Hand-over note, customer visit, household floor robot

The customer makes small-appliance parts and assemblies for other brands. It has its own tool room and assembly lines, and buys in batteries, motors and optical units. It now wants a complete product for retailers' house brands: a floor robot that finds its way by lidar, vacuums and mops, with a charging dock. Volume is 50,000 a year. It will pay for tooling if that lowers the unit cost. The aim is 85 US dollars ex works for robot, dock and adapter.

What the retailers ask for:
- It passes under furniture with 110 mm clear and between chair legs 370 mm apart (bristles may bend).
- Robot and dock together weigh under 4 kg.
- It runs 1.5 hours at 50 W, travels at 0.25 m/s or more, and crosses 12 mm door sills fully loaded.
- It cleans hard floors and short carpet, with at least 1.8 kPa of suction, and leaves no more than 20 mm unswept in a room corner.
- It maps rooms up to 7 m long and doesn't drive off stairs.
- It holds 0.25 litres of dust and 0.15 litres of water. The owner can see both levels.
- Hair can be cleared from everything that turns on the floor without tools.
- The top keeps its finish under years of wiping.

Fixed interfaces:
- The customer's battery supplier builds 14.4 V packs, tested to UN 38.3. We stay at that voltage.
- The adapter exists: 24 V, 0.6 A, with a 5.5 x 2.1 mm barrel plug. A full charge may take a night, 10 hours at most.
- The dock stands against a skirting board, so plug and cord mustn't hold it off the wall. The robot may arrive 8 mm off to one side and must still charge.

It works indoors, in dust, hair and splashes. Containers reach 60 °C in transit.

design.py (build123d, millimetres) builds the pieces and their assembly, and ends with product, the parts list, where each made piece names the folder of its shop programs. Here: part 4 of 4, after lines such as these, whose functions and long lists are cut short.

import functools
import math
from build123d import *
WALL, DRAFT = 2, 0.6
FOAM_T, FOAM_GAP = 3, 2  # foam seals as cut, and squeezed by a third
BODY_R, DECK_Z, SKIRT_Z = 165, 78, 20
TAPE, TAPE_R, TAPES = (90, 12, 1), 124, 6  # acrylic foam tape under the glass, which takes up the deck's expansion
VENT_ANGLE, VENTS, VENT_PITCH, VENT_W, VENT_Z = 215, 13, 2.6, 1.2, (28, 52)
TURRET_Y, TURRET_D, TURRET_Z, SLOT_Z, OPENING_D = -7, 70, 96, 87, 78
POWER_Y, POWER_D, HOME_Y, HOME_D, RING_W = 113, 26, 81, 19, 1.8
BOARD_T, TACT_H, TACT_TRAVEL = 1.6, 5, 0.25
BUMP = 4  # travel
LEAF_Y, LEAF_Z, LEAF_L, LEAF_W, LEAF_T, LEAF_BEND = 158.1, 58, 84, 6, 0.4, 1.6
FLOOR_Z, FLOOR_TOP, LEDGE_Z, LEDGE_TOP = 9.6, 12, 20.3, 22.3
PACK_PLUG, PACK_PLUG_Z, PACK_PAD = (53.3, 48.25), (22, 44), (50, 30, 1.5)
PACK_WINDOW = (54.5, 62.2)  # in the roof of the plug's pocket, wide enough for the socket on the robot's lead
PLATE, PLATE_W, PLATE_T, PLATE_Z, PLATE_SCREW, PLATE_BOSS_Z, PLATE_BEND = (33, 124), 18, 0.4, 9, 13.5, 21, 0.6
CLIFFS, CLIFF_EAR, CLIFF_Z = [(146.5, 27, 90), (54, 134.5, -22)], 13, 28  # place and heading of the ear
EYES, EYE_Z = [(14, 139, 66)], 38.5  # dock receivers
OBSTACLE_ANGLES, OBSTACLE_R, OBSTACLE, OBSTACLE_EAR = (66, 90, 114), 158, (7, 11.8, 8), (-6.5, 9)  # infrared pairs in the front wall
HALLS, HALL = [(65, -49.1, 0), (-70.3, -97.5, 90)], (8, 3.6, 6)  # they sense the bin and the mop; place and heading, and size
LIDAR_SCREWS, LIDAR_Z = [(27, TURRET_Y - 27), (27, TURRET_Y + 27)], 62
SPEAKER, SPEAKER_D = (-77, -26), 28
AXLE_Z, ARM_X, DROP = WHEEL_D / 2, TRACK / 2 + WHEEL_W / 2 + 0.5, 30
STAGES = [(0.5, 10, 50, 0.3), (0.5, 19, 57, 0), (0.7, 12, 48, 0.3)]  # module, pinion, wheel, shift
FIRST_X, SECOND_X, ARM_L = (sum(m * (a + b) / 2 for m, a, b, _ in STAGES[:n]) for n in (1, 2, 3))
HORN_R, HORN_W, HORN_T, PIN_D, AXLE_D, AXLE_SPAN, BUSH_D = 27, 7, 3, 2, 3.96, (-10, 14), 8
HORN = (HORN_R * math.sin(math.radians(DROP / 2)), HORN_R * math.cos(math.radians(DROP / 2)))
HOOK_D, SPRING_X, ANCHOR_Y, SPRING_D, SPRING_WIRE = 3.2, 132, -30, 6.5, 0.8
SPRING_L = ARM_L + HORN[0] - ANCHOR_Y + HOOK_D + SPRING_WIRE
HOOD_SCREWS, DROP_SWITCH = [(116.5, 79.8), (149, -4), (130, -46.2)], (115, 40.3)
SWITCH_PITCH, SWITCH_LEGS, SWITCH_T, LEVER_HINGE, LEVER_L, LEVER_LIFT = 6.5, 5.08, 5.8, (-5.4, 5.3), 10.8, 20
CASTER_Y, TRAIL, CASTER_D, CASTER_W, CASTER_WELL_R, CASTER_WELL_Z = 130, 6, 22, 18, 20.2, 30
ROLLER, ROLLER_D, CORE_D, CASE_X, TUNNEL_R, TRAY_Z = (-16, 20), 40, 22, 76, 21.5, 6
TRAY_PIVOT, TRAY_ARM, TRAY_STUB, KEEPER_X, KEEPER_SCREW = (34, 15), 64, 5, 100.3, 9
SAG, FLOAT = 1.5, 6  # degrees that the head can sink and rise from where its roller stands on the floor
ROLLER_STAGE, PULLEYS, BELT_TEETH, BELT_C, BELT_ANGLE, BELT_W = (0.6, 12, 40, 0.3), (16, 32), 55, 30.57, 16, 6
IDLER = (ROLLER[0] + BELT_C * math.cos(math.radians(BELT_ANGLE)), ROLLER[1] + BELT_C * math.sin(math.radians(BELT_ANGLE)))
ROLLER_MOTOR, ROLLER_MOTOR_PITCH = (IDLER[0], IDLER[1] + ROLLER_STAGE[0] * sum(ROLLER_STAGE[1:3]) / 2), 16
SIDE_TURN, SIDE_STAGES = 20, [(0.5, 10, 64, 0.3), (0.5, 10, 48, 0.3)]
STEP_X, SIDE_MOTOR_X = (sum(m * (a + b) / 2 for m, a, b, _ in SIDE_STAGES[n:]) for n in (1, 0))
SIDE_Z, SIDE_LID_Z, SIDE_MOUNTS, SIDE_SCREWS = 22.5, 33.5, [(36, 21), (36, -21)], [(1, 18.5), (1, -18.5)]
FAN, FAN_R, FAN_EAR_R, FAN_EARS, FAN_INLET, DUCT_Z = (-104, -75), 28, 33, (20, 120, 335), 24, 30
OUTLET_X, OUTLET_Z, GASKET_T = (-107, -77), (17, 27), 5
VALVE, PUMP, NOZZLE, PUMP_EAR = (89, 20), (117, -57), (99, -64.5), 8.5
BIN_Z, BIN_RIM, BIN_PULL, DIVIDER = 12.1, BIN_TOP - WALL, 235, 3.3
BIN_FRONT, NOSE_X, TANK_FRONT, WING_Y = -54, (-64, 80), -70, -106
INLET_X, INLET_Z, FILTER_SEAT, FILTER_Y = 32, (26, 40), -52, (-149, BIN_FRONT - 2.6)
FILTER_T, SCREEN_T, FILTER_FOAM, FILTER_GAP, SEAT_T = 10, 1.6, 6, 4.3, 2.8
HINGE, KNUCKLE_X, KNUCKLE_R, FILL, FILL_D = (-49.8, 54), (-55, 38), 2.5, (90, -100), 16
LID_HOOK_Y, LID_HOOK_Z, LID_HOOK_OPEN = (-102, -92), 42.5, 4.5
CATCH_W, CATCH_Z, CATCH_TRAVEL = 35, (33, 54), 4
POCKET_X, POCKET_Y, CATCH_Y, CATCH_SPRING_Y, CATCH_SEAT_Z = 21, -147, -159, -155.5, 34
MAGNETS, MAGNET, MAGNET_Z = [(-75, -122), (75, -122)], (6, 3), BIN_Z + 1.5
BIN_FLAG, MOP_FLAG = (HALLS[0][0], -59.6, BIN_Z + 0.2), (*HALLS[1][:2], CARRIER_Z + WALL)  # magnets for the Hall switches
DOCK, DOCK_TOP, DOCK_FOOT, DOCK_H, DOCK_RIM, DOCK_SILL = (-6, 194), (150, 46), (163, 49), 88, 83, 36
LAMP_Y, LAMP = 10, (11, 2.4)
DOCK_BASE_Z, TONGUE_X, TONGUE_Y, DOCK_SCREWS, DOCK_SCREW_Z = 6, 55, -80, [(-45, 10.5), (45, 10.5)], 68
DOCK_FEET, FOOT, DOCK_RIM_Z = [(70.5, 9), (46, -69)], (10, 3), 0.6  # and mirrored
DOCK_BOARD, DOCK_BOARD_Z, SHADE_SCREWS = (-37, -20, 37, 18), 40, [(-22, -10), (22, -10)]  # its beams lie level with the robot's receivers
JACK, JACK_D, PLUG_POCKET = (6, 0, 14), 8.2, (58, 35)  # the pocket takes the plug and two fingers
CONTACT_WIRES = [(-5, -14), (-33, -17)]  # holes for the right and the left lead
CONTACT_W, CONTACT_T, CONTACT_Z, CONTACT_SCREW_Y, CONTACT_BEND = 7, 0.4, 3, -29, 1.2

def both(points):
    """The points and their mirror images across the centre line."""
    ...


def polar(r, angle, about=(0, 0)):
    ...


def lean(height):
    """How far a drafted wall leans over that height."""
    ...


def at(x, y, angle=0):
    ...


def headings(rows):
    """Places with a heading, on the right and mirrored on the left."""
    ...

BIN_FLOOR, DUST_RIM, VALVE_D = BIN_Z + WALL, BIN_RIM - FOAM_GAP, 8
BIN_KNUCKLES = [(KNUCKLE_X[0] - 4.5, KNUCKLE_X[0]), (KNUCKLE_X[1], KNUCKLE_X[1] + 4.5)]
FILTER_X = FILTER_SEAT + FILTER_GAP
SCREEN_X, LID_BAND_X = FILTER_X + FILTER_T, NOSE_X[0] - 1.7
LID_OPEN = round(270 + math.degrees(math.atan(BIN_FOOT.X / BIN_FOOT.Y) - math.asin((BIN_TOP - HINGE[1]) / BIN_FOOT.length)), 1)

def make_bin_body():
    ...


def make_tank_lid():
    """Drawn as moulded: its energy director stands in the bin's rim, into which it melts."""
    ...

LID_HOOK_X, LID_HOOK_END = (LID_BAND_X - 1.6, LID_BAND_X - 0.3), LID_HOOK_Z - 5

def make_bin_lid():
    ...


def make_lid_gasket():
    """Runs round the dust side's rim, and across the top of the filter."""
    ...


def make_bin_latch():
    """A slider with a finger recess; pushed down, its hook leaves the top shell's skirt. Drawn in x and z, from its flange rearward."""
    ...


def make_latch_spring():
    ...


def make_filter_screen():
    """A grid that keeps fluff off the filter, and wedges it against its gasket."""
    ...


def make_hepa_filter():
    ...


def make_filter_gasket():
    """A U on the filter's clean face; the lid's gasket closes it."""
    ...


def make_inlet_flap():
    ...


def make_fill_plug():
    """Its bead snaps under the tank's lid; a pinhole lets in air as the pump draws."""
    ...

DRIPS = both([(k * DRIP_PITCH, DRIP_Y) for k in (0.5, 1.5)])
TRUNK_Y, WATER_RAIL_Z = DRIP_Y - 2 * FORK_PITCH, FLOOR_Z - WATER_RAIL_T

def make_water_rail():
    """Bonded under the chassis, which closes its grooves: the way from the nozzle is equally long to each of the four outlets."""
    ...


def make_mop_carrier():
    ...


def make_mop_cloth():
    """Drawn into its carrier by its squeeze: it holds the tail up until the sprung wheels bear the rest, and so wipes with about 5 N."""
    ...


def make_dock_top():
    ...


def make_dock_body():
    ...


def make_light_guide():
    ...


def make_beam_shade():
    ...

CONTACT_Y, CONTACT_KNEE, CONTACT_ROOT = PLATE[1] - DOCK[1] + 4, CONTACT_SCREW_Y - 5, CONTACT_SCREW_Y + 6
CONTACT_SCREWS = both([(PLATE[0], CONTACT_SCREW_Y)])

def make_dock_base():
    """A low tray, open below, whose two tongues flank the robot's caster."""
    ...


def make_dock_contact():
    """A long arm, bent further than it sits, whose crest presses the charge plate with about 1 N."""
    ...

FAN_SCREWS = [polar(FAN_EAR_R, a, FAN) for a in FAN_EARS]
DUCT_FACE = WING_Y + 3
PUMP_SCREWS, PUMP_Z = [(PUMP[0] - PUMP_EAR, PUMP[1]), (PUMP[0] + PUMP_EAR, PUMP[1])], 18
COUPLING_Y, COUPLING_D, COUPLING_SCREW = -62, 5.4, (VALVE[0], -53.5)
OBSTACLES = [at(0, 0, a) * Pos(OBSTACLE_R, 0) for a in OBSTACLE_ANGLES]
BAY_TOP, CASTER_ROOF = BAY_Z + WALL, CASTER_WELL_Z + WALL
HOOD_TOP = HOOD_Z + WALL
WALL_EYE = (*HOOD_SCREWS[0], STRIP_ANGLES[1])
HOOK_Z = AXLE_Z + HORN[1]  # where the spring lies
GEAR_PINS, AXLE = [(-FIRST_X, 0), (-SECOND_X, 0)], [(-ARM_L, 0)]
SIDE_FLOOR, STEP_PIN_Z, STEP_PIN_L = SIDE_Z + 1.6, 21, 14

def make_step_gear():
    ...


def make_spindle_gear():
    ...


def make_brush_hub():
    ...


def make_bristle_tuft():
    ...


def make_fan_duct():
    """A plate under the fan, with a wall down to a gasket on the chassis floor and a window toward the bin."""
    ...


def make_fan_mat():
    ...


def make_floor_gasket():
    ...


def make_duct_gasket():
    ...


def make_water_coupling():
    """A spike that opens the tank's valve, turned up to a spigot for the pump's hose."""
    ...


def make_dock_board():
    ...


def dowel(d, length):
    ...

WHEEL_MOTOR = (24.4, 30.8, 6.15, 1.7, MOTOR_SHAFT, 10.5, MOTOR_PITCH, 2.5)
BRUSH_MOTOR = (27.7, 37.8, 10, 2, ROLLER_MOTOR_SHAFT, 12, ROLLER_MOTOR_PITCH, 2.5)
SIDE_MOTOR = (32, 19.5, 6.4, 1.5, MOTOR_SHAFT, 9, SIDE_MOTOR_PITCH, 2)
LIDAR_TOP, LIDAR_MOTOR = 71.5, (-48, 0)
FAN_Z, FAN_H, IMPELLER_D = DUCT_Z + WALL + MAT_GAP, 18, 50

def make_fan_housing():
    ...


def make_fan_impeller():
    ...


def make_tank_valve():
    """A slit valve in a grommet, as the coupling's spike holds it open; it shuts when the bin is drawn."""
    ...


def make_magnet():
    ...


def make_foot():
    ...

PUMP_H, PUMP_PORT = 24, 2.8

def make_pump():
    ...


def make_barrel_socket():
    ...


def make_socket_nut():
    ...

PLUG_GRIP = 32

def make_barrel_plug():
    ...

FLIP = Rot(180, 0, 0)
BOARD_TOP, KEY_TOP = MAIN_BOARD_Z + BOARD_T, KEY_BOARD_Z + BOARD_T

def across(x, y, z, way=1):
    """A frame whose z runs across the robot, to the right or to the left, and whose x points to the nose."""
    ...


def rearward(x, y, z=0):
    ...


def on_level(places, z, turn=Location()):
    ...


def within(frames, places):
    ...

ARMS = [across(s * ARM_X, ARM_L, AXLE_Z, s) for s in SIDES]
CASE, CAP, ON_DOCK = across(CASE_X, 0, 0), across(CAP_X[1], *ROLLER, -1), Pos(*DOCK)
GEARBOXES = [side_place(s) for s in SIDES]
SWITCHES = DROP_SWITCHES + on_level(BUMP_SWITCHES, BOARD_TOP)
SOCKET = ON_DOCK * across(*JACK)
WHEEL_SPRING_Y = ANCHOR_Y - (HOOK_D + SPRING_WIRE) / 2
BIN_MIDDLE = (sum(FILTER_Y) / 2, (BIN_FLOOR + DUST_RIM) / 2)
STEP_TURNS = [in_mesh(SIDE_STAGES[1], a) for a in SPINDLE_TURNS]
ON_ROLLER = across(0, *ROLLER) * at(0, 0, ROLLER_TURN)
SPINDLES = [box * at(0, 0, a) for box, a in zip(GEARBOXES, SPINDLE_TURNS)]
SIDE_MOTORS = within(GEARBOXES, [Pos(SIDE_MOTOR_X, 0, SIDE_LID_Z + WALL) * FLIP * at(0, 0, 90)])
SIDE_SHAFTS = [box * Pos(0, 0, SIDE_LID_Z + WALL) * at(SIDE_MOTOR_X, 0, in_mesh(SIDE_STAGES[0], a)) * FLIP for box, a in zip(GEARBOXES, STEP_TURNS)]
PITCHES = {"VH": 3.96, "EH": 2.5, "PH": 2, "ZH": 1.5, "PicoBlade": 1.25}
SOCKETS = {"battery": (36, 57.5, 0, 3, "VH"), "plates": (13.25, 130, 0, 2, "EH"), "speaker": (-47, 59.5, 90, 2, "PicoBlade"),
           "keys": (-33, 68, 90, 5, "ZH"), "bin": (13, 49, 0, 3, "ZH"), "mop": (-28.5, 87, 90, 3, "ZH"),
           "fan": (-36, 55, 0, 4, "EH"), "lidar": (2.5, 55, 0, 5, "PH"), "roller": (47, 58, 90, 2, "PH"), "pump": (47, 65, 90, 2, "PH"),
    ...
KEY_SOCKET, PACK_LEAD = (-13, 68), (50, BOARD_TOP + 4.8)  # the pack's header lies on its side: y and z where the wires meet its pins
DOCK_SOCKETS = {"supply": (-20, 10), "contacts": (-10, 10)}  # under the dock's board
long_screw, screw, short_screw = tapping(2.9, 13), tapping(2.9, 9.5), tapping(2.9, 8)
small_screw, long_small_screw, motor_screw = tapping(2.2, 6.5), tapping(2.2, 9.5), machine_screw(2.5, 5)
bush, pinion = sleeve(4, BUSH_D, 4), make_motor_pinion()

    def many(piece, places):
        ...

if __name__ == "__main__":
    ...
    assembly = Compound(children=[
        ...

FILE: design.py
        *many(pinion, within(SIDE_SHAFTS, [Pos(0, 0, 3.3)])),  # Side pinion
        *many(dowel(PIN_D, STEP_PIN_L), within(GEARBOXES, [Pos(STEP_X, 0, STEP_PIN_Z)])),  # Step pin
        *many(make_step_gear(), [box * at(STEP_X, 0, a) for box, a in zip(GEARBOXES, STEP_TURNS)]),  # Step gear
        *many(make_spindle_gear(), SPINDLES),  # Spindle gear
        *many(make_brush_hub(), SPINDLES),  # Brush hub
        *many(make_bristle_tuft(), within(SPINDLES, [at(0, 0, 120 * k) for k in range(3)])),  # Bristle tuft

        Pos(*FAN, FLOOR_TOP) * make_floor_gasket(),  # Floor gasket-1
        Pos(*FAN) * make_fan_duct(),  # Fan duct-1
        rearward(0, DUCT_FACE + lean(DUCT_Z - sum(OUTLET_Z) / 2)) * make_duct_gasket(),  # Duct gasket-1
        Pos(*FAN, DUCT_Z + WALL) * make_fan_mat(),  # Fan mat-1
        Pos(*FAN, FAN_Z) * make_fan_housing(),  # Fan housing-1
        Pos(*FAN, FAN_Z) * make_fan_impeller(),  # Fan impeller-1
        *many(long_screw, on_level(FAN_SCREWS, FAN_Z + WALL)),  # Fan screw
        Pos(*PUMP, PUMP_Z) * make_pump(),  # Pump-1
        *many(small_screw, on_level(PUMP_SCREWS, PUMP_Z + WALL)),  # Pump screw
        make_water_coupling(),  # Water coupling-1
        Pos(*COUPLING_SCREW, VALVE[1] + 1) * small_screw,  # Coupling screw-1
        make_water_rail(),  # Water rail-1

        make_bin_body(),  # Bin body-1
        make_tank_lid(),  # Tank lid-1
        make_bin_lid(),  # Bin lid-1
        Pos(0, 0, BIN_RIM - FOAM_T) * make_lid_gasket(),  # Lid gasket-1
        *many(long_small_screw, [across(BIN_KNUCKLES[0][0], *HINGE, -1), across(BIN_KNUCKLES[1][1], *HINGE)]),  # Hinge screw
        rearward(0, CATCH_Y) * make_bin_latch(),  # Bin latch-1
        Pos(0, CATCH_SPRING_Y, BIN_FLOOR) * make_latch_spring(),  # Latch spring-1
        across(FILTER_X, *BIN_MIDDLE) * make_hepa_filter(),  # HEPA filter-1
        across(FILTER_X - FILTER_FOAM, *BIN_MIDDLE) * make_filter_gasket(),  # Filter gasket-1
        across(SCREEN_X, *BIN_MIDDLE) * make_filter_screen(),  # Filter screen-1
        Pos(0, BIN_FRONT - WALL, BIN_RIM) * Rot(-DRAFT, 0, 0) * rearward(0, 0, -BIN_RIM) * make_inlet_flap(),  # Inlet flap-1
        Pos(*FILL, BIN_RIM) * make_fill_plug(),  # Fill plug-1
        rearward(VALVE[0], TANK_FRONT + 1 - lean(BIN_RIM - VALVE[1]), VALVE[1]) * make_tank_valve(),  # Tank valve-1
        make_mop_carrier(),  # Mop carrier-1
        make_mop_cloth(),  # Mop cloth-1
        *many(make_magnet(), on_level(MAGNETS, MAGNET_Z)),  # Bin magnet
        *many(make_magnet(), on_level(MAGNETS, MAGNET_Z - MAGNET[1])),  # Mop magnet
        *many(make_magnet(), [Pos(BIN_FLAG), Pos(MOP_FLAG)]),  # Sensor magnet

        ON_DOCK * make_dock_base(),  # Dock base-1
        *many(make_foot(), within([ON_DOCK], on_level(both(DOCK_FEET), FOOT[1]))),  # Dock foot
        ON_DOCK * make_dock_body(),  # Dock body-1
        ON_DOCK * make_dock_top(),  # Dock top-1
        ON_DOCK * rearward(0, LAMP_Y) * make_light_guide(),  # Light guide-1
        ON_DOCK * Pos(0, 0, DOCK_BOARD_Z) * make_dock_board(),  # Dock board-1
        ON_DOCK * Pos(0, 0, DOCK_BOARD_Z + BOARD_T) * make_beam_shade(),  # Beam shade-1
        *many(screw, within([ON_DOCK], on_level(SHADE_SCREWS, DOCK_BOARD_Z + BOARD_T + WALL))),  # Shade screw
        *many(long_screw, within([ON_DOCK], on_level(DOCK_SCREWS, DOCK_SCREW_Z - WALL, FLIP))),  # Dock screw
        *many(make_dock_contact(), within([ON_DOCK], on_level(both([(PLATE[0], 0)]), 0))),  # Dock contact
        *many(small_screw, within([ON_DOCK], on_level(CONTACT_SCREWS, CONTACT_Z - CONTACT_T, FLIP))),  # Contact screw
        SOCKET * make_barrel_socket(),  # Barrel socket-1
        SOCKET * Pos(0, 0, -WALL - 4) * make_socket_nut(),  # Socket nut-1
        SOCKET * make_barrel_plug(),  # Barrel plug-1
    ])

    # ======== Materials and bought parts
    WHITE, BLACK, SMOKED, NATURAL = "#f1f0ec plastic", "black plastic", "#55554c plastic", "#ecebe2 plastic"
    POM, X, Y, Z = "acetal (POM)", [1, 0, 0], [0, 1, 0], [0, 0, 1]
    LEFT, BACK, DOWN = [-1, 0, 0], [0, -1, 0], [0, 0, -1]
    RUN = 250
    HANDS = [("right", 1, 1), ("left", 2, -1)]  # name, number of the copy, side

    def made(material, finish, *names, **more):
        return {name: {"folder": name.lower().replace(" ", "_"), "material": material, "finish": finish, **more} for name in names}

    def standard(size, *names):
        return {name: {"bought": size} for name in names}

    def unit(name, material, finish, grams, **more):
        return {"bought": name, "material": material, "finish": finish, "grams": grams, **more}

    def motor(piece, name, sizes, grams, shaft_grams):
        pitch, d = sizes[6:]
        holes = [{"male": False, "d": d, "pitch": {2: 0.4, 2.5: 0.45}[d], "from": [x, 0, 0], "to": [x, 0, -3.6]} for x in (-pitch / 2, pitch / 2)]
        return {piece: unit(name, "steel", "zinc steel", grams, threads=holes), piece + " shaft": unit(name, "steel", "steel", shaft_grams)}

    MICROSWITCH, TACT = "lever microswitch 12.8 x 5.8 with right-angle legs, 1 A", "SMD push-button switch 6 x 6, 5 high, 1.6 N"
    LIDAR = "lidar module with DC motor, belt and encoder, 5 V 2 W, 8 m, 300 rpm"
    BLOWER = "centrifugal fan with brushless motor, driver and speed signal, 14.4 V 35 W, 22000 rpm, 2.2 kPa"
    pieces = {
        **made("ABS", WHITE, "Top shell", "Turret cover", "Bumper", "Bumper strip", "Dock body"),
        **made("PC-ABS", BLACK, "Chassis"),
        **made("ABS", BLACK, "Battery door", "Right wheel housing", "Left wheel housing", "Arm cover", "Brush tray", "Brush guard", "Roller case",
               "Roller core", "Side lid", "Fan duct", "Bin latch", "Filter screen", "Mop carrier", "Water rail", "Dock base", "Beam shade"),
        **made("PA6-GF30", BLACK, "Right gear arm", "Left gear arm"),
        **made("ABS", "chrome", "Power ring", "Home ring"),
        **made("PC", "#e4e2ee plastic", "Power button", "Home button"),
        **made("PC", BLACK, "Bumper window", "Side window", "Dock top"),
        **made("PC", SMOKED, "Bin body", "Tank lid", "Bin lid"),
        **made("PC", "#7fd0ff plastic", "Light guide"),
        **made(POM, NATURAL, "First gear", "Output gear", "Pulley gear", "Step gear", "Water coupling"),
        **made(POM, BLACK, "Caster fork", "Tray keeper", "Bearing cap", "Roller cover", "Side case"),
        **made("PA6", NATURAL, "Second gear", "Spindle gear", "Roller pulley", "Roller plug", "Caster roller"),
        **made("PA6", BLACK, "Wheel hub", "Brush hub"),
        **made("TPE", "black rubber", "Tyre"),
        **made("rubber", "grey rubber", "Roller blade", "Scraper lip", "Inlet flap"),
        **made("silicone", "grey rubber", "Throat boot", "Fill plug"),
        **made("rubber", "black rubber", "Fan mat"),
        **made("foam", "black foam", "Duct gasket", "Floor gasket", "Lid gasket", "Filter gasket", "Battery pad"),
        **made("foam", "white foam", "Panel tape"),
        **made("felt", "light grey felt", "Mop cloth"),
        **made("aluminium 5052-H32", "aluminium", "Cap disc"),
        **made("brass C260", "nickel", "Charge plate"),
        **made("phosphor bronze", "nickel", "Dock contact", flexible=True),
        **made("stainless spring steel 301", "stainless steel", "Bumper spring", flexible=True),
        **made("spring steel", "blackened steel", "Wheel spring"),
        **made("stainless steel 304", "stainless steel", "Latch spring"),
        **made("cold-heading steel C10C", "nickel", "Wheel axle", "Caster stem", "Caster pin"),
        **{name: {"folder": "motor_pinion", "material": "brass C360", "finish": "brass"} for name in ("Wheel pinion", "Side pinion")},
        **made("brass C360", "brass", "Roller pinion"),
        **made("FR4", "green", "Main board", "Button board", "Dock board"),

        **standard("TAPPING 2.9x8", "Spring screw", "Lidar screw", "Receiver screw"),
        **standard("TAPPING 2.9x9.5", "Door screw", "Board screw", "Housing screw", "Shade screw"),
        **standard("TAPPING 2.9x13", "Shell screw", "Fan screw", "Dock screw", "Sensor screw"),
        **standard("TAPPING 2.9x19", "Gearbox screw"),
        **standard("TAPPING 2.9x25", "Case screw"),
        **standard("TAPPING 2.2x6.5", "Button board screw", "Strip screw", "Plate screw", "Cliff screw", "Keeper screw", "Pump screw",
                   "Coupling screw", "Contact screw", "Obstacle screw"),
        **standard("TAPPING 2.2x9.5", "Turret screw", "Arm screw", "Side lid screw", "Hinge screw"),
        **standard("TAPPING 1.9x13", "Switch screw"),
        # the motors' screws are set with thread locker
        **standard("ISO7045 M2.5x5", "Wheel motor screw", "Roller motor screw"),
        **standard("ISO7045 M2x5", "Side motor screw"),
        **standard("ISO2338 2x16", "Gear pin"),
        **standard("ISO2338 2x14", "Step pin"),
        **standard("ISO2338 3x18", "Idler pin"),
        **standard("MAGNET 6x3", "Bin magnet", "Mop magnet", "Sensor magnet"),
        **standard("FOOT 10x3", "Dock foot"),
        **standard("DIN6799 3.2", "Caster clip"),
        **standard("BEARING 6800", "Bearing inner ring", "Bearing outer ring"),
        **standard("JACK 5.5x2.1", "Barrel socket"),
        **standard("ISO4035 M8x1", "Socket nut"),
        **motor("Wheel motor", "brushed DC motor 370 with Hall encoder and D shaft, 12 V, 5800 rpm", WHEEL_MOTOR, 56, 3),
        **motor("Roller motor", "brushed DC motor RS-385 with D shaft, 12 V, 9500 rpm", BRUSH_MOTOR, 75, 0.5),
        **motor("Side motor", "brushed DC motor 500 with D shaft, 12 V, 5600 rpm", SIDE_MOTOR, 45, 0.7),
        **{name: unit("sintered bronze bush 4 x 8 x 4", "sintered bronze", "bronze", 1) for name in ("Axle bush", "Roller bush")},
        "Top panel": unit("tempered glass disc 300 x 2, drilled, white behind", "glass", "#f1f0ec paint", 325),
        "Belt": unit("timing belt round-tooth 2 mm, 6 wide, endless, 110 long, 55 teeth", "rubber", "black rubber", 0.8, flexible=True),
        "Microswitch": unit(MICROSWITCH, "pbt", BLACK, 0.5),
        "Switch lever": unit(MICROSWITCH, "stainless steel 301", "stainless steel", 0.1),
        "Key switch": unit(TACT, "pa6", BLACK, 0.25),
        "Key plunger": unit(TACT, "pom", "grey plastic", 0.03),
        "Lidar base": unit(LIDAR, "PC", BLACK, 125),
        "Lidar rotor": unit(LIDAR, "PC", BLACK, 55),
        "Fan housing": unit(BLOWER, "PBT-GF30", BLACK, 145),
        "Fan impeller": unit(BLOWER, "PBT-GF30", BLACK, 20),
        "Battery": unit("lithium-ion battery pack 14.4 V 6400 mAh, 4S2P, with 10 A protection board and thermistor", "cells in a PVC sleeve",
                        "blue plastic", 425),
        "Battery plug": unit("latching three-pole wire plug, 3 mm pitch, 10 A", "PA6", BLACK, 0.8),
        "Battery socket": unit("three-pole wire socket, 3 mm pitch, 10 A", "PA6", BLACK, 0.8),
        "Tank valve": unit("self-closing slit valve with grommet, for an 8 mm hole and a 3 mm spike", "silicone", "grey rubber", 0.4),
        "Cliff sensor": unit("reflective infrared cliff sensor, 5 V, 3.3 V signal", "PC", BLACK, 2),
        "Dock receiver": unit("infrared receiver 38 kHz, 5 V, 3.3 V signal", "PC", BLACK, 1.5),
        "Wall sensor": unit("infrared distance sensor, 5 V, 3.3 V signal", "PC", BLACK, 1.5),
        "Obstacle sensor": unit("modulated infrared proximity sensor, 100 mm, 5 V, 3.3 V signal", "PC", BLACK, 1.2),
        "Hall switch": unit("potted omnipolar Hall sensor, 3 mT, 3.3 V", "epoxy", BLACK, 0.4),
        "Speaker": unit("mylar loudspeaker 28, 8 ohm, 1 W", "zinc steel", "zinc steel", 5.5),
        "Pump": unit("micro solenoid water pump, 12 V 1 W", "PBT", BLACK, 14),
        "HEPA filter": unit("pleated HEPA filter H11 in its frame", "filter paper", "white paper", 9),
        "Bristle row": unit("nylon bristle strip", "nylon bristles", "dark grey plastic", 3),
        "Bristle tuft": unit("nylon bristle tuft", "nylon bristles", BLACK, 0.4, flexible=True),
        "Barrel plug": unit("DC barrel plug 5.5 x 2.1 on the lead of a 24 V 0.6 A adapter", "PVC", BLACK, 5),
    }

    def copies(name, first, last=None):
        """Copies 1 to first, or first to last."""
        return [f"{name}-{k}" for k in (range(first, last + 1) if last else range(1, first + 1))]

    def share(name, n, each):
        """The copies that belong to the right (1) or left (2) side."""
        return copies(name, each * (n - 1) + 1, each * n)

    def joined(kind, host, *guests):
        return [[guest, host, kind] for guest in guests]

    def hinge(name, on, point, axis, **more):
        return {"name": name, "type": "hinge", "on": on, "moves": name, "at": list(point), "axis": list(axis), **more}

    def slide(name, on, point, axis, travel, **more):
        return {"name": name, "type": "slide", "on": on, "moves": name, "at": list(point), "axis": axis, "range": [0, travel], **more}

    def stop(joint, value, *between):
        return {"joint": joint, "at": value, "between": list(between)}

    def geared(follows, drive, stage, pinion, wheel):
        return {"follows": follows, "drive": drive, "ratio": -stage[2] / stage[1], "between": [pinion, wheel]}

    def spot(frame, x=0, y=0, z=0):
        return list((frame * Pos(x, y, z)).position)

    def put(names, way=None, travel=100):
        return {"put": [names] if isinstance(names, str) else names, **({"from": way, "travel": travel} if way else {})}

    def group(name, *steps):
        return {"group": name, "steps": list(steps)}

    # ======== Bodies, joins and joints
    bodies = {"frame": [],
              "bumper": ["Bumper-1", "Bumper window-1", "Side window-1", "Bumper strip-1", *copies("Strip screw", 8)],
              "power button": ["Power button-1", "Key plunger-1"], "home button": ["Home button-1", "Key plunger-2"],
              "lidar": ["Lidar rotor-1"], "fan": ["Fan impeller-1"],
              "caster swivel": ["Caster fork-1", "Caster stem-1", "Caster clip-1", "Caster pin-1"], "caster roller": ["Caster roller-1"],
              "brush head": ["Brush tray-1", "Brush guard-1", "Scraper lip-1", "Roller case-1", "Roller cover-1", *copies("Case screw", 3),
                             "Roller motor-1", *copies("Roller motor screw", 2), "Idler pin-1", "Belt-1", "Bearing outer ring-1", "Bearing cap-1",
                             "Roller bush-1"],
              "roller": ["Roller pulley-1", "Bearing inner ring-1", "Roller core-1", "Roller plug-1", *copies("Roller blade", 2),
                         *copies("Bristle row", 2)],
              "pulley gear": ["Pulley gear-1"], "roller rotor": ["Roller motor shaft-1", "Roller pinion-1"],
              "bin": ["Bin body-1", "Tank lid-1", *copies("Hinge screw", 2), "Latch spring-1", "HEPA filter-1", "Filter gasket-1", "Filter screen-1",
                      "Inlet flap-1", "Fill plug-1", "Tank valve-1", "Mop carrier-1", "Mop cloth-1", *copies("Bin magnet", 2), *copies("Mop magnet", 2),
                      *copies("Sensor magnet", 2)],
              "bin latch": ["Bin latch-1"], "bin lid": ["Bin lid-1", "Lid gasket-1"],
              "dock": ["Dock base-1", "Dock body-1", "Dock top-1", "Light guide-1", "Dock board-1", "Beam shade-1", *copies("Dock screw", 2),
                       *copies("Shade screw", 2), *copies("Dock contact", 2), *copies("Contact screw", 2), *copies("Dock foot", 4),
                       "Barrel socket-1", "Socket nut-1", "Barrel plug-1"]}
    joins = [*joined("glue", "Top shell-1", *copies("Panel tape", TAPES), "Power ring-1", "Home ring-1"),
             *joined("glue", "Top panel-1", *copies("Panel tape", TAPES)), *joined("glue", "Turret cover-1", "Cap disc-1"),
             *joined("solder", "Button board-1", *copies("Key switch", 2)), *joined("solder", "Main board-1", *copies("Microswitch", 3, 4)),
             *joined("rests", "Key plunger-1", "Power button-1"), *joined("rests", "Key plunger-2", "Home button-1"),
             *joined("glue", "Bumper-1", "Bumper window-1", "Side window-1"), *joined("glue", "Chassis-1", "Speaker-1", "Battery pad-1", "Floor gasket-1"),
             *joined("snap", "Chassis-1", "Throat boot-1"), *joined("glue", "Fan duct-1", "Duct gasket-1"),
             *joined("glue", "Chassis-1", "Water rail-1", *copies("Hall switch", 2)), *joined("snap", "Battery socket-1", "Battery plug-1"),
             *joined("press", "Caster fork-1", "Caster stem-1"), *joined("snap", "Caster fork-1", "Caster pin-1"),
             *joined("snap", "Caster stem-1", "Caster clip-1"), *joined("glue", "Brush guard-1", "Scraper lip-1"),
             *joined("snap", "Brush tray-1", "Brush guard-1"), *joined("press", "Roller case-1", "Idler pin-1", "Bearing outer ring-1"),
             *joined("press", "Bearing cap-1", "Roller bush-1"), *joined("press", "Roller pulley-1", "Bearing inner ring-1"),
             *joined("glue", "Roller motor shaft-1", "Roller pinion-1"),
             *joined("glue", "Roller core-1", "Roller plug-1", *copies("Roller blade", 2), *copies("Bristle row", 2)),
             *joined("weld", "Bin body-1", "Tank lid-1"),  # ultrasonic
             *joined("snap", "Bin body-1", "Tank valve-1"), *joined("snap", "Tank lid-1", "Fill plug-1"),
             *joined("glue", "Bin lid-1", "Lid gasket-1"), *joined("glue", "HEPA filter-1", "Filter gasket-1"),
             *joined("glue", "Bin body-1", "Inlet flap-1"),  # only by its top band: the air swings the rest open; drawn shut
             *joined("glue", "Bin body-1", *copies("Bin magnet", 2), "Sensor magnet-1"),
             *joined("glue", "Mop carrier-1", *copies("Mop magnet", 2), "Sensor magnet-2"),
             *[[f"Mop magnet-{n}", f"Bin magnet-{n}", "magnet"] for n in (1, 2)],
             *joined("glue", "Mop carrier-1", "Mop cloth-1"),  # by hook tape, so that it peels off for washing
             *joined("glue", "Dock top-1", "Light guide-1"), *joined("glue", "Dock base-1", *copies("Dock foot", 4)),
             *joined("press", "Barrel socket-1", "Barrel plug-1")]  # the socket's contact spring grips it
    joints = [slide("bumper", "frame", (0, BODY_R, LEAF_Z), BACK, BUMP),  # it also turns and shifts a little when struck aslant
              slide("power button", "frame", (0, POWER_Y, DECK_Z), DOWN, TACT_TRAVEL),
              slide("home button", "frame", (0, HOME_Y, DECK_Z), DOWN, TACT_TRAVEL),
              hinge("lidar", "frame", (0, TURRET_Y, LIDAR_TOP), Z), hinge("fan", "frame", (*FAN, FAN_Z + FAN_H), Z),
              hinge("caster swivel", "frame", (0, CASTER_Y, CASTER_WELL_Z), Z),
              hinge("caster roller", "caster swivel", (0, CASTER_Y - TRAIL, CASTER_D / 2), LEFT),
              # the head's weight presses the roller on the floor, and the roller's underside runs rearward, toward the throat
              hinge("brush head", "frame", (0, *TRAY_PIVOT), LEFT, range=[-SAG, FLOAT], holds_by="load", lifted=True),
              hinge("roller", "brush head", (CASE_X, *ROLLER), LEFT), hinge("pulley gear", "brush head", spot(CASE, *IDLER, 10), LEFT),
              hinge("roller rotor", "brush head", spot(CASE, *ROLLER_MOTOR), LEFT),
              slide("bin", "frame", (0, BIN_FRONT, BIN_Z), BACK, BIN_PULL, comes_out=True, after={"bin latch": CATCH_TRAVEL}),
              slide("bin latch", "bin", (0, CATCH_Y, CATCH_Z[0]), DOWN, CATCH_TRAVEL),
              hinge("bin lid", "bin", (0, *HINGE), LEFT, range=[0, LID_OPEN], holds_by="hand", lifted=True,
                    after={"bin latch": CATCH_TRAVEL, "bin": BIN_PULL, "lid hook": LID_HOOK_OPEN}),
              slide("dock", "frame", (*DOCK, 0), Y, RUN, loose=True)]  # no guide: it stands on the floor and the robot drives off it
    limbs = [{"name": "lid hook", "of": "Bin lid-1", "at": [sum(LID_HOOK_X) / 2, sum(LID_HOOK_Y) / 2, BIN_RIM], "axis": Y, "range": [0, LID_HOOK_OPEN],
              "box": [[LID_HOOK_X[0] - 1, LID_HOOK_Y[0] - 1, LID_HOOK_END - 1], [NOSE_X[0], LID_HOOK_Y[1] + 1, BIN_RIM - 0.1]]}]
    stops = [stop("bumper", 0, "Bumper strip-1", "Chassis-1"), stop("bumper", BUMP, "Bumper-1", "Chassis-1"),
             *[stop(name, end, f"Key plunger-{n}", f"Key switch-{n}") for n, name in ((1, "power button"), (2, "home button")) for end in (0, TACT_TRAVEL)],
             stop("brush head", -SAG, "Brush tray-1", "Tray keeper-4"), stop("brush head", FLOAT, "Brush tray-1", "Chassis-1"),
             stop("bin", 0, "Bin body-1", "Duct gasket-1"), stop("bin latch", 0, "Bin latch-1", "Tank lid-1"),
             stop("bin latch", CATCH_TRAVEL, "Bin latch-1", "Bin body-1"),
             stop("bin lid", 0, "Lid gasket-1", "Bin body-1"), stop("bin lid", LID_OPEN, "Bin lid-1", "Bin body-1")]
    couples = [{"follows": "pulley gear", "drive": "roller", "between": ["Pulley gear-1", "Roller pulley-1"], "belt": "Belt-1"},
               geared("roller rotor", "pulley gear", ROLLER_STAGE, "Roller pinion-1", "Pulley gear-1")]
    springs = [{"copy": "Latch spring-1", "from": ["bin", [0, CATCH_SPRING_Y, BIN_FLOOR]], "to": ["bin latch", [0, CATCH_SPRING_Y, CATCH_SEAT_Z]]}]
    drives = [{"joint": "roller", "by": ["Roller motor-1", "Roller motor shaft-1"], "rated": 0.045, "peak": 0.11, "speed": 7400},
              {"joint": "lidar", "by": ["Lidar base-1", "Lidar rotor-1"], "rated": 0.003, "peak": 0.01, "speed": 1800},
              {"joint": "fan", "by": ["Fan housing-1", "Fan impeller-1"], "rated": 0.01, "peak": 0.015, "speed": 132000}]
    followers, modules = [], []

    for hand, n, s in HANDS:
        arm, wheel, brush, frame, box = f"{hand} arm", f"{hand} wheel", f"{hand} brush", ARMS[n - 1], GEARBOXES[n - 1]
        first, second, rotor, step, side_rotor = (f"{hand} {name}" for name in ("first gear", "second gear", "wheel rotor", "step gear",
                                                                                "brush rotor"))
        case, housing, out, inward = f"{hand.title()} gear arm-1", f"{hand.title()} wheel housing-1", [s, 0, 0], [-s, 0, 0]
        its = lambda *names: [f"{name}-{n}" for name in names]
        bodies |= {arm: [case, *its("Arm cover", "Wheel motor"), *share("Arm screw", n, 4), *share("Wheel motor screw", n, 2),
                         *share("Gear pin", n, 2), *share("Axle bush", n, 2)],
                   wheel: its("Wheel axle", "Output gear", "Wheel hub", "Tyre"), second: its("Second gear"), first: its("First gear"),
                   rotor: its("Wheel motor shaft", "Wheel pinion"), step: its("Step gear"), side_rotor: its("Side motor shaft", "Side pinion"),
                   brush: [*its("Spindle gear", "Brush hub"), *share("Bristle tuft", n, 3)]}
        inner_bush, outer_bush = share("Axle bush", n, 2)
        joins += [*joined("press", case, inner_bush, *share("Gear pin", n, 2)), *joined("press", *its("Arm cover"), outer_bush),
                  *joined("press", *its("Wheel axle", "Output gear", "Wheel hub")), *joined("overmould", *its("Wheel hub", "Tyre")),
                  *joined("glue", *its("Wheel motor shaft", "Wheel pinion")), *joined("glue", *its("Side motor shaft", "Side pinion")),
                  *joined("press", *its("Side case", "Step pin")), *joined("glue", *its("Brush hub"), *share("Bristle tuft", n, 3)),
                  *joined("snap", *its("Spindle gear", "Brush hub"))]
        joints += [hinge(arm, "frame", spot(frame), X, range=[0, DROP], lifted=True), hinge(wheel, arm, spot(frame, *AXLE[0]), LEFT),
                   hinge(second, arm, spot(frame, *GEAR_PINS[1], 7), LEFT), hinge(first, arm, spot(frame, *GEAR_PINS[0], 7), LEFT),
                   hinge(rotor, arm, spot(frame), LEFT),
                   hinge(brush, "frame", spot(box, z=SIDE_Z), [0, 0, s]), hinge(step, "frame", spot(box, STEP_X, 0, SIDE_FLOOR), [0, 0, s]),
                   hinge(side_rotor, "frame", spot(box, SIDE_MOTOR_X, 0, SIDE_LID_Z), [0, 0, s])]
        stops += [stop(arm, 0, case, housing), stop(arm, DROP, case, housing)]
        couples += [geared(second, wheel, STAGES[2], *its("Second gear", "Output gear")),
                    geared(first, second, STAGES[1], *its("First gear", "Second gear")),
                    geared(rotor, first, STAGES[0], *its("Wheel pinion", "First gear")),
                    geared(step, brush, SIDE_STAGES[1], *its("Step gear", "Spindle gear")),
                    geared(side_rotor, step, SIDE_STAGES[0], *its("Side pinion", "Step gear"))]
        springs += [{"copy": f"Wheel spring-{n}", "from": ["frame", [s * SPRING_X, WHEEL_SPRING_Y, HOOK_Z]],
                     "to": [arm, [s * SPRING_X, WHEEL_SPRING_Y + SPRING_L, HOOK_Z]]}]
        drives += [{"joint": wheel, "by": its("Wheel motor", "Wheel motor shaft"), "rated": 0.12, "peak": 0.5, "speed": 490},
                   {"joint": brush, "by": its("Side motor", "Side motor shaft"), "rated": 0.03, "peak": 0.2, "speed": 900}]
        for name, k, presser in ((f"{hand} drop switch", n, case), (f"{hand} bumper switch", n + 2, "Bumper-1")):
            bodies[name] = [f"Switch lever-{k}"]
            joints += [hinge(name, "frame", spot(SWITCHES[k - 1], *LEVER_HINGE, SWITCH_T / 2), Z if k == 2 else DOWN, range=[0, LEVER_LIFT - 2])]
            followers += [{"joint": name, "between": [f"Switch lever-{k}", presser], "toward": -1}]
        modules += [
            group(f"{hand} axle", put(its("Wheel axle")), put(its("Output gear"), out, 15)),
            group(f"{hand} arm cover", put(its("Arm cover")), put(outer_bush, inward, 8)),
            group(f"{hand} wheel", put(its("Wheel hub")), put(its("Tyre"), out, 20)),
            group(f"{hand} drive", put(case), put([inner_bush, *share("Gear pin", n, 2)], out, 20),
                  put(its("Wheel motor", "Wheel motor shaft"), inward, 35),
                  put(share("Wheel motor screw", n, 2), out, 20), put(its("Wheel pinion"), out, 15), put(its("First gear"), out, 15),
                  put(f"@{hand} axle", out, 30),
                  put(its("Second gear"), out, 15), put(f"@{hand} arm cover", out, 10), put(share("Arm screw", n, 4), out, 15),
                  put(f"@{hand} wheel", inward, 20)),
            group(f"{hand} side motor", put(its("Side lid")), put(its("Side motor", "Side motor shaft"), Z, 15),
                  put(share("Side motor screw", n, 2), DOWN, 10),
                  put(its("Side pinion"), DOWN, 10)),
            group(f"{hand} gearbox", put(its("Side case")), put(its("Step pin", "Spindle gear"), Z, 35), put(its("Step gear"), Z, 15),
                  put(f"@{hand} side motor", Z, 15),
                  put(share("Side lid screw", n, 2), Z, 15)),
            group(f"{hand} brush", put(its("Brush hub")), put(share("Bristle tuft", n, 3), DOWN, 10))]

    # ======== Cables and hoses
    def cable(d, *corners, finish="black rubber", on="frame", end=None, bend=3.3):
        """A lead through corners, bent at so many diameters or as far as its legs allow."""
        points = [Vector(c) for c in corners]
        legs = [b - a for a, b in zip(points, points[1:])]
        through = [(points[0], legs[0])]
        for k, corner in enumerate(points[1:-1]):
            before, after = legs[k], legs[k + 1]
            room = min(before.length * (0.49 if k else 0.95), after.length * (0.49 if k + 2 < len(legs) else 0.95))
            cut = min(bend * d * math.tan(math.radians(before.get_angle(after) / 2)), room)
            through += [(corner - before.normalized() * cut, before), (corner + after.normalized() * cut, after)]
        marks = [[on, list(p), list(way.normalized())] for p, way in through]
        return {"d": d, "finish": finish, "through": marks + [[end or on, list(points[-1]), list(legs[-1].normalized())]]}

    def lead(socket, d, top, *corners, pin=0, **more):
        """A lead that rises from a socket of the main board."""
        x, y, heading = SOCKETS[socket][:3]
        x, y = polar(pin, heading, (x, y))
        return cable(d, (x, y, BOARD_TOP), (x, y, top), *corners, **more)

    def cores(socket, d, top, route, **more):
        """A core from each pin of a socket, the first red; route gives its corners from its place in the row."""
        pins, pitch = SOCKETS[socket][3], PITCHES[SOCKETS[socket][4]]
        return [lead(socket, d, top, *route(k - (pins - 1) / 2), pin=pitch * (k - (pins - 1) / 2), finish="black rubber" if k else RED, **more)
                for k in range(pins)]

    def down(place, top, z=None):
        return (*place[:2], top), (*place[:2], place[2] if z is None else z)

    def in_dock(d, *corners, **more):
        return cable(d, *[spot(ON_DOCK, *c) for c in corners], on="dock", **more)

    RED, HOSE, EYE_TOP, FAN_PLUG_Z = "red rubber", "clear", (9.5, 10), FAN_Z + FAN_H + 2.5
    PACK_CORES, HALL_TOP = [(-1, RED), (0, "black rubber"), (1, "black rubber")], FLOOR_TOP + HALL[2]
    cables = [
        # the pack's, the keys' and the roller's leads have slack, so that plug, top shell and brush head come out far enough to be unplugged
        *[cable(1.8, (SOCKETS["battery"][0] + PITCHES["VH"] * u, *PACK_LEAD), (SOCKETS["battery"][0] + PITCHES["VH"] * u, 28 + 2 * u, PACK_LEAD[1]),
                (PACK_PLUG[0], 28 + 2 * u, 62.5 - 2 * u), *down((PACK_PLUG[0], PACK_PLUG[1] - 3 * u), 62.5 - 2 * u, PACK_PLUG_Z[1]), finish=finish)
          for u, finish in PACK_CORES],
        *[cable(1.8, *down((PACK_PLUG[0], PACK_PLUG[1] - 3 * u), PACK_PLUG_Z[0], 15.5), (35, PACK_PLUG[1] - 3 * u, 15.5), finish=finish)
          for u, finish in PACK_CORES],
        # the keys' lead runs pin to pin: pin 1 is the rear one on the main board, and the front one on the button board
        *cores("keys", 0.9, KEY_TOP + 1, lambda u: [(x, y, KEY_TOP + 1) for x, y in (
            (-40 + 1.1 * u, 80), (-40 + 1.1 * u, 116 - 1.1 * u), (-25 - 1.1 * u, 116 - 1.1 * u), (-25 - 1.1 * u, KEY_SOCKET[1] - 1.25 * u),
            (KEY_SOCKET[0], KEY_SOCKET[1] - 1.25 * u))]),
        *cores("lidar", 1, 67, lambda u: [(2 * u, TURRET_Y + 36, LIDAR_Z + 2.5)]),
        *cores("fan", 1.3, 69, lambda u: [(-68 + 2 * u, 10, 69), (-70 + 2 * u, -38, 67), (-72 + 2 * u, FAN[1] - 2 * u, FAN_PLUG_Z),
                                          (FAN[0] + 21, FAN[1] - 2 * u, FAN_PLUG_Z)]),
        *cores("speaker", 1, 65, lambda u: down((SPEAKER[0] - 6 * u, SPEAKER[1] + 8.5), 65, BAY_TOP + 3.1)),
        *cores("pump", 1, 69, lambda u: [(74 + u, 61 + 2 * u, 68), (96 + 2 * u, -40 + u, 68), *down((PUMP[0] + 10, PUMP[1] + 4 * u), 69, 34),
                                         (PUMP[0] + 5.5, PUMP[1] + 4 * u, 34)]),
        *cores("bin", 0.8, 68.5, lambda u: [(38 + 1.5 * u, 22 + u, 68.5), *down((HALLS[0][0] + 1.5 * u, HALLS[0][1]), 68.5, HALL_TOP)]),
        *cores("mop", 0.8, 65.5, lambda u: [(-43 - u, 70, 65.5), (-43 - u, 52 + u, 65.5), (-57 - u, 45 + u, 65.5), (-68 - u, -35, 64),
                                            *down((HALLS[1][0], HALLS[1][1] - 1.2 * u), 62, HALL_TOP)]),
        *cores("roller", 1.3, 66.5, lambda u: [(58 + 2 * u, 57 + 2 * u, 66.5), (62 + 2 * u, -18 - 2 * u, 66.5), (48 - 2 * u, -18 - 2 * u, 66.5),
                                               *down(spot(CASE * at(*ROLLER_MOTOR), -2 * u * BRUSH_MOTOR[0] / 3, 1.3, -BRUSH_MOTOR[1] - 1.7), 66.5)],
               end="brush head"),
        *cores("wall", 0.8, 68, lambda u: down(spot(at(*WALL_EYE), EYE_TOP[0], 2 * u, AXLE_Z + WALL + EYE_TOP[1]), 68)),
        # silicone hose 2 x 3.5 is stretched over the spigots; drawn from their tips
        cable(3.5, (VALVE[0], COUPLING_Y, VALVE[1] + 9), (VALVE[0], COUPLING_Y, 62), *down((PUMP[0], PUMP[1] + PUMP_PORT), 62, PUMP_Z + PUMP_H + 4),
              finish=HOSE),
        cable(3.5, (*NOZZLE, FLOOR_TOP + 6), (*NOZZLE, 62), *down((PUMP[0], PUMP[1] - PUMP_PORT), 62, PUMP_Z + PUMP_H + 4), finish=HOSE),

        *[in_dock(1.2, *down(polar(u, 0, DOCK_SOCKETS["supply"]), DOCK_BOARD_Z, JACK[2] + u), (JACK[0] - 20, JACK[1], JACK[2] + u),
                  (JACK[0] - 13, JACK[1], JACK[2] + u), finish=finish) for u, finish in ((-1, RED), (1, "black rubber"))],
        in_dock(2.5, (JACK[0] + PLUG_GRIP, *JACK[1:]), (JACK[0] + PLUG_GRIP + 8, *JACK[1:]),
                *[(x, y, 1.3) for x, y in ((60, JACK[1]), (97, JACK[1]), (118, 25), (124, 62), (117, 138), (157, 166), (184, 202), (211, 250),
                                           (236, 287))], bend=10)]
    for hand, place in zip(("right", "middle", "left"), OBSTACLES):
        beside = lambda out, z: spot(place, 1.8 - OBSTACLE[0], -OBSTACLE[1] / 2 - out, z)
        cables += cores(f"{hand} obstacle", 0.8, 65.5, lambda u: [*down(beside(4 + 1.1 * u, EYE_Z + 4 - 1.1 * u), 65.5), beside(0, EYE_Z + 4 - 1.1 * u)])
    for hand, n, s in HANDS:
        front_cliff, side_cliff = [(s * x, y) for x, y, _ in CLIFFS[::-1]]
        legs_z = HOOD_TOP + (0.9 if s > 0 else SWITCH_T)
        beside_pocket = [(PLATE[0], CONTACT_ROOT + 4), (JACK[0], CONTACT_ROOT + 4)] if s > 0 else []
        under_dock = [(s * PLATE[0], CONTACT_ROOT), *beside_pocket, CONTACT_WIRES[n - 1]]
        round_post = [(SHADE_SCREWS[0][0] - 6, 0, 22)] if s < 0 else []
        pole, colour, plate_lead_z = s * PITCHES["EH"] / 2, RED if s > 0 else "black rubber", 68 - 2 * s
        tail_x, tail_z = s * (ARM_X - WHEEL_MOTOR[1] - 7.5), AXLE_Z + 8.6
        cables += [
            *cores(f"{hand} wheel", 1, 70, lambda u: [(s * 74, 64 + 2 * u, 70), (s * 77, 58 + 2 * u, tail_z), (tail_x, ARM_L + 2 * u, tail_z)],
                   end=f"{hand} arm"),
            *cores(f"{hand} drop", 1, 68, lambda u: down((s * (DROP_SWITCH[0] + 2 * u * SWITCH_LEGS), DROP_SWITCH[1] - 3.5), 68, legs_z)),
            *cores(f"{hand} side cliff", 0.8, 68, lambda u: [(s * (128 + u), 78 + u, 68), (s * (144.5 + 1.2 * u), 50, 62),
                                                              *down((side_cliff[0] + 1.2 * s * u, side_cliff[1]), 44, CLIFF_Z + WALL)]),
            *cores(f"{hand} front cliff", 0.8, 68, lambda u: down((front_cliff[0], front_cliff[1] + 1.2 * u), 68, CLIFF_Z + WALL)),
            *cores(f"{hand} brush", 1.1, 66, lambda u: down(spot(SIDE_MOTORS[n - 1], 2 * u * s * SIDE_MOTOR[0] / 3, 0, -SIDE_MOTOR[1] - 3), 66)),
            *cores(f"{hand} eye", 0.8, 68, lambda u: down(spot(headings(EYES)[n - 1], EYE_TOP[0], -2 * u, EYE_Z + EYE_TOP[1]), 68)),
            # both plates share one plug, and so do both dock contacts: their poles can't be crossed
            lead("plates", 1.2, plate_lead_z, *down((s * (PLATE[0] - 6), PLATE[1] + 16), plate_lead_z, PLATE_BOSS_Z + PLATE_T), pin=-pole, finish=colour),
            in_dock(1.2, *[(*p, CONTACT_Z - 0.2) for p in under_dock], (*CONTACT_WIRES[n - 1], 20), *round_post,
                    *down(polar(pole, 0, DOCK_SOCKETS["contacts"]), 24, DOCK_BOARD_Z), finish=colour)]

    # ======== Order of assembly
    order = [
        *modules,
        group("caster", put("Caster fork-1"), put("Caster stem-1", DOWN, 45)),
        group("caster roller", put("Caster roller-1"), put("Caster pin-1", LEFT, 30)),
        group("guard", put("Brush guard-1"), put("Scraper lip-1", DOWN, 10)),
        group("gear case", put("Roller case-1"), put(["Bearing outer ring-1", "Bearing inner ring-1"], X, 20), put("Idler pin-1", X, 20),
              put(["Roller motor-1", "Roller motor shaft-1"], LEFT, 15), put(copies("Roller motor screw", 2), X, 22), put("Roller pinion-1", X, 15),
              put("Pulley gear-1", X, 15), put("Belt-1", X, 15), put("Roller pulley-1", X, 28), put("Roller cover-1", X, 10)),
        group("bearing cap", put("Bearing cap-1"), put("Roller bush-1", X, 8)),
        group("roller", put("Roller core-1"), put(copies("Roller blade", 2), LEFT, 155), put("Bristle row-1", list(ON_ROLLER.x_axis.direction), 20),
              put("Bristle row-2", list(-ON_ROLLER.x_axis.direction), 20), put("Roller plug-1", LEFT, 8), put("@bearing cap", LEFT, 10)),
        group("brush head", put("Brush tray-1"), put("@roller", DOWN, 40), put("@gear case", X, 45), put(copies("Case screw", 3), X, 30)),
        group("main board", put("Main board-1"), *[put([f"Microswitch-{k}", f"Switch lever-{k}"], Z, 10) for k in (3, 4)]),
        group("buttons", put("Button board-1"), *[put([f"Key switch-{k}", f"Key plunger-{k}"], Z, 10) for k in (1, 2)],
              put(["Power button-1", "Home button-1"], Z, 10)),
        group("top", put("Top shell-1"), put(copies("Panel tape", TAPES), Z, 10), put("Top panel-1", Z, 10), put(["Power ring-1", "Home ring-1"], Z, 10),
              put("Turret cover-1", Z, 10), put("Cap disc-1", Z, 5),
              put(copies("Turret screw", 3), DOWN, 70), put("@buttons", DOWN, 70), put(copies("Button board screw", 2), DOWN, 60)),
        group("bumper", put("Bumper-1"), put("Bumper window-1", Y, 40), put("Side window-1", X, 20)),
        group("filter", put("HEPA filter-1"), put("Filter gasket-1", LEFT, 10)),
        group("lid", put("Bin lid-1"), put("Lid gasket-1", DOWN, 25)),
        group("mop", put("Mop carrier-1"), put([*copies("Mop magnet", 2), "Sensor magnet-2"], Z, 10), put("Mop cloth-1", DOWN, 10)),
        group("bin", put("Bin body-1"), {"put": ["Inlet flap-1"], "path": [[0, -2, 0], [0, 0, 35]]}, put("Tank valve-1", Y, 10),
              put([*copies("Bin magnet", 2), "Sensor magnet-1"], DOWN, 10), put("Latch spring-1", Z, 45), put("Bin latch-1", Z, 30),
              put("Tank lid-1", Z, 10), put("Fill plug-1", Z, 8), put("Filter screen-1", Z, 45), put("@filter", Z, 45), put("@lid", Z, 25),
              put("Hinge screw-1", LEFT, 12), put("Hinge screw-2", X, 12), put("@mop", DOWN, 10)),
        group("dock top", put("Dock top-1"), put("Light guide-1", DOWN, 60)),
        group("dock", put("Dock base-1"), put(copies("Dock contact", 2), DOWN, 15), put(copies("Contact screw", 2), DOWN, 15),
              {"put": ["Barrel socket-1"], "path": [[15, 0, 0], [0, 0, -25]]}, {"put": ["Socket nut-1"], "path": [[-12, 0, 0], [0, 0, 70]]},
              put("Dock board-1", Z, 35), put("Beam shade-1", Z, 35), put(copies("Shade screw", 2), Z, 35), put("Dock body-1", Z, 90),
              put("@dock top", Z, 60), put(copies("Dock screw", 2), DOWN, 85), put(copies("Dock foot", 4), DOWN, 10),
              {"put": ["Barrel plug-1"], "path": [[12, 0, 0], [0, 0, -25]]}),

        put("Chassis-1"), put("Water rail-1", DOWN, 10), put(copies("Hall switch", 2), Z), put(copies("Charge plate", 2), Z),
        put(copies("Plate screw", 4), Z), put("@caster", DOWN, 45), put("Caster clip-1", BACK, 8), put("@caster roller", DOWN, 25),
        {"put": ["Battery socket-1"], "path": [[PACK_WINDOW[0] + 4.6 - PACK_PLUG[0], 0, 0], [0, 0, 60]]},
        put(copies("Cliff sensor", 4) + copies("Dock receiver", 2), Z), put(copies("Cliff screw", 4) + copies("Receiver screw", 2), Z),
        put(copies("Obstacle sensor", 3), Z, 50), put(copies("Obstacle screw", 3), Z, 50),
        put("@brush head", DOWN, 60), put(copies("Tray keeper", 4), DOWN, 15), put(copies("Keeper screw", 4), DOWN, 15),
        put("Throat boot-1", BACK, 15), put("@guard", DOWN, 25),
        put("@right drive", Z), put("@left drive", Z), put(["Right wheel housing-1", "Left wheel housing-1"], Z, 50), put("Wall sensor-1", Z, 50),
        put([*copies("Housing screw", 5), "Sensor screw-1"], Z, 60),
        *[put([f"Microswitch-{k}", f"Switch lever-{k}"], Z, 25) for k in (1, 2)], put(copies("Switch screw", 4), Z, 25),
        *[{**put(f"Wheel spring-{n}", [s, 0, 0], 10), "turn": {"at": [s * SPRING_X, ARM_L + HORN[0], HOOK_Z], "axis": LEFT, "angle": 5}}
          for _, n, s in HANDS],
        put("@right gearbox", Z), put("@left gearbox", Z), put(copies("Gearbox screw", 4), Z),
        put("Floor gasket-1", Z), put("Fan duct-1", Z), put("Duct gasket-1", BACK, 10), put("Fan mat-1", Z, 50),
        put(["Fan housing-1", "Fan impeller-1"], Z, 50), put(copies("Fan screw", 3), Z, 60),
        put(["Water coupling-1", "Pump-1", "Speaker-1"], Z, 70), put(["Coupling screw-1", *copies("Pump screw", 2)], Z, 70),
        put("@main board", Z, 25), put(copies("Board screw", 4), Z, 30), put(["Lidar base-1", "Lidar rotor-1"], Z, 25),
        put(copies("Lidar screw", 4), Z, 45),
        put("Bumper spring-1", Z, 30), put("Spring screw-1", Z, 30), put("@bin", BACK, BIN_PULL + 10), put("@top", Z, 80),
        put(copies("Shell screw", 8), DOWN, 75),
        put("@bumper", Y, 185), put("Bumper strip-1", DOWN, 25), put(copies("Strip screw", 8), DOWN, 30),
        put("Battery pad-1", DOWN, 55), put("Battery-1", DOWN, 55), put("Battery plug-1", DOWN, 50),
        put("Battery door-1", DOWN, 25), put(copies("Door screw", 2), DOWN, 25),
        put("@right brush", DOWN, 15), put("@left brush", DOWN, 15),
        put("@dock", Y, 90)]

    product = {
        "name": "Robot vacuum and mop with lidar, and its dock",
        "yearly": 50000,
        "pieces": pieces, "bodies": bodies, "joins": joins, "joints": joints, "limbs": limbs, "stops": stops, "couples": couples, "followers": followers,
        "springs": springs, "drives": drives,
        "bends": [["Bumper spring-1", "Bumper-1"], *[[f"Dock contact-{n}", f"Charge plate-{n}"] for n in (1, 2)],
                  *[[tuft, piece] for hand, n, _ in HANDS for tuft in share("Bristle tuft", n, 3)
                    for piece in ("Dock base-1", "Dock foot-2", "Dock foot-4", f"{hand.title()} gear arm-1", f"Arm cover-{n}", f"Tyre-{n}", f"Wheel hub-{n}",
                                  *share("Arm screw", n, 4))]],
        "rolls": {"along": Y, "wheels": [["right wheel", "Tyre-1"], ["left wheel", "Tyre-2"], ["caster roller", "Caster roller-1"]]},
        # Rails: the pack gives 14.4 V, 10 A through its protection, plug and fuse; all drives at their peaks together take 8.3 A.
        # A buck converter makes 5 V, 1 A from the pack or the dock, and a regulator 3.3 V, 0.5 A.
        # Lidar and infrared sensors have a switched 5 V, which also wakes the amplifier.
        # The power button or the dock starts the converter, and the controller holds it on; switched off, the robot takes under 0.1 mA.
        # The dock passes 24 V, 0.6 A from its barrel socket and fuse to two contacts; the plates' leads feed the charger on the main board,
        # which needs no controller: it wakes a flat pack, and holds it to 0.75 A and 16.8 V.
        # Motors and pump are 12 V types, and are pulsed down to that from the pack's 16.8 V at most.
        # Wheel motors, 1.2 A at stall: one bridge each, six cores with the encoder's 3.3 V and two channels.
        # Roller motor, 0.9 A and held to 2 A, and side motors, 0.2 A and cut at 0.5 A: low-side switches with shunts and flyback diodes, two cores each.
        # Pump, 0.1 A: low-side switch with flyback diode, two cores.
        # Fan, 2.4 A: switched 14.4 V, ground, speed command and speed signal. Lidar, 0.4 A: 5 V, ground, serial pair and motor command.
        # Four cliff sensors, three obstacle sensors, two dock receivers and the wall sensor: 5 V, ground and one controller input each.
        # Hall switches: 3.3 V, ground and an input each; fan and roller run only with the bin in, the pump only with the mop on.
        # Drop switches: two cores each to an input; bumper switches sit on the board. Buttons and lamps: five cores. Speaker: amplifier, two cores.
        # There is no stop button: a drop switch, a cliff sensor or either button makes the controller cut all drives.
        "cables": cables,
        "order": order,
        "show": [{"move": {"power button": TACT_TRAVEL}, "seconds": 0.3}, {"move": {"power button": 0}, "light": True, "seconds": 0.3},
                 {"move": {"roll": -RUN, "dock": RUN, "lidar": 1080, "fan": 3600, "roller": 1080, "right brush": 720, "left brush": 720},
                  "seconds": 2.5, "steady": True},
                 {"move": {"bumper": BUMP, "brush head": FLOAT}, "seconds": 0.4}, {"move": {"bumper": 0, "brush head": 0}, "seconds": 0.4},
                 {"move": {"roll": 0, "dock": 0, "lidar": 2160, "fan": 7200, "roller": 2160, "right brush": 1440, "left brush": 1440}, "seconds": 2.5,
                  "steady": True}],
        "spec": {"grams": 3500, "volts": 14.4, "watts": 50, "run_hours": 1.5,
                 "flows": [{"of": "air", "in": [FILTER_SEAT - 8, WING_Y - 20, AXLE_Z], "out": spot(at(*FAN, VENT_ANGLE), FAN_R, 4, FAN_Z + FAN_H / 2),
                            "bore": 8},
                           {"of": "water", "in": [*FILL, VALVE[1]], "out": [VALVE[0], COUPLING_Y, VALVE[1] + 8], "bore": 1},
                           {"of": "water", "in": [*NOZZLE, FLOOR_TOP + 5], "out": [*DRIPS[-1], WATER_RAIL_Z + 0.5], "bore": 0.8}]},
    }
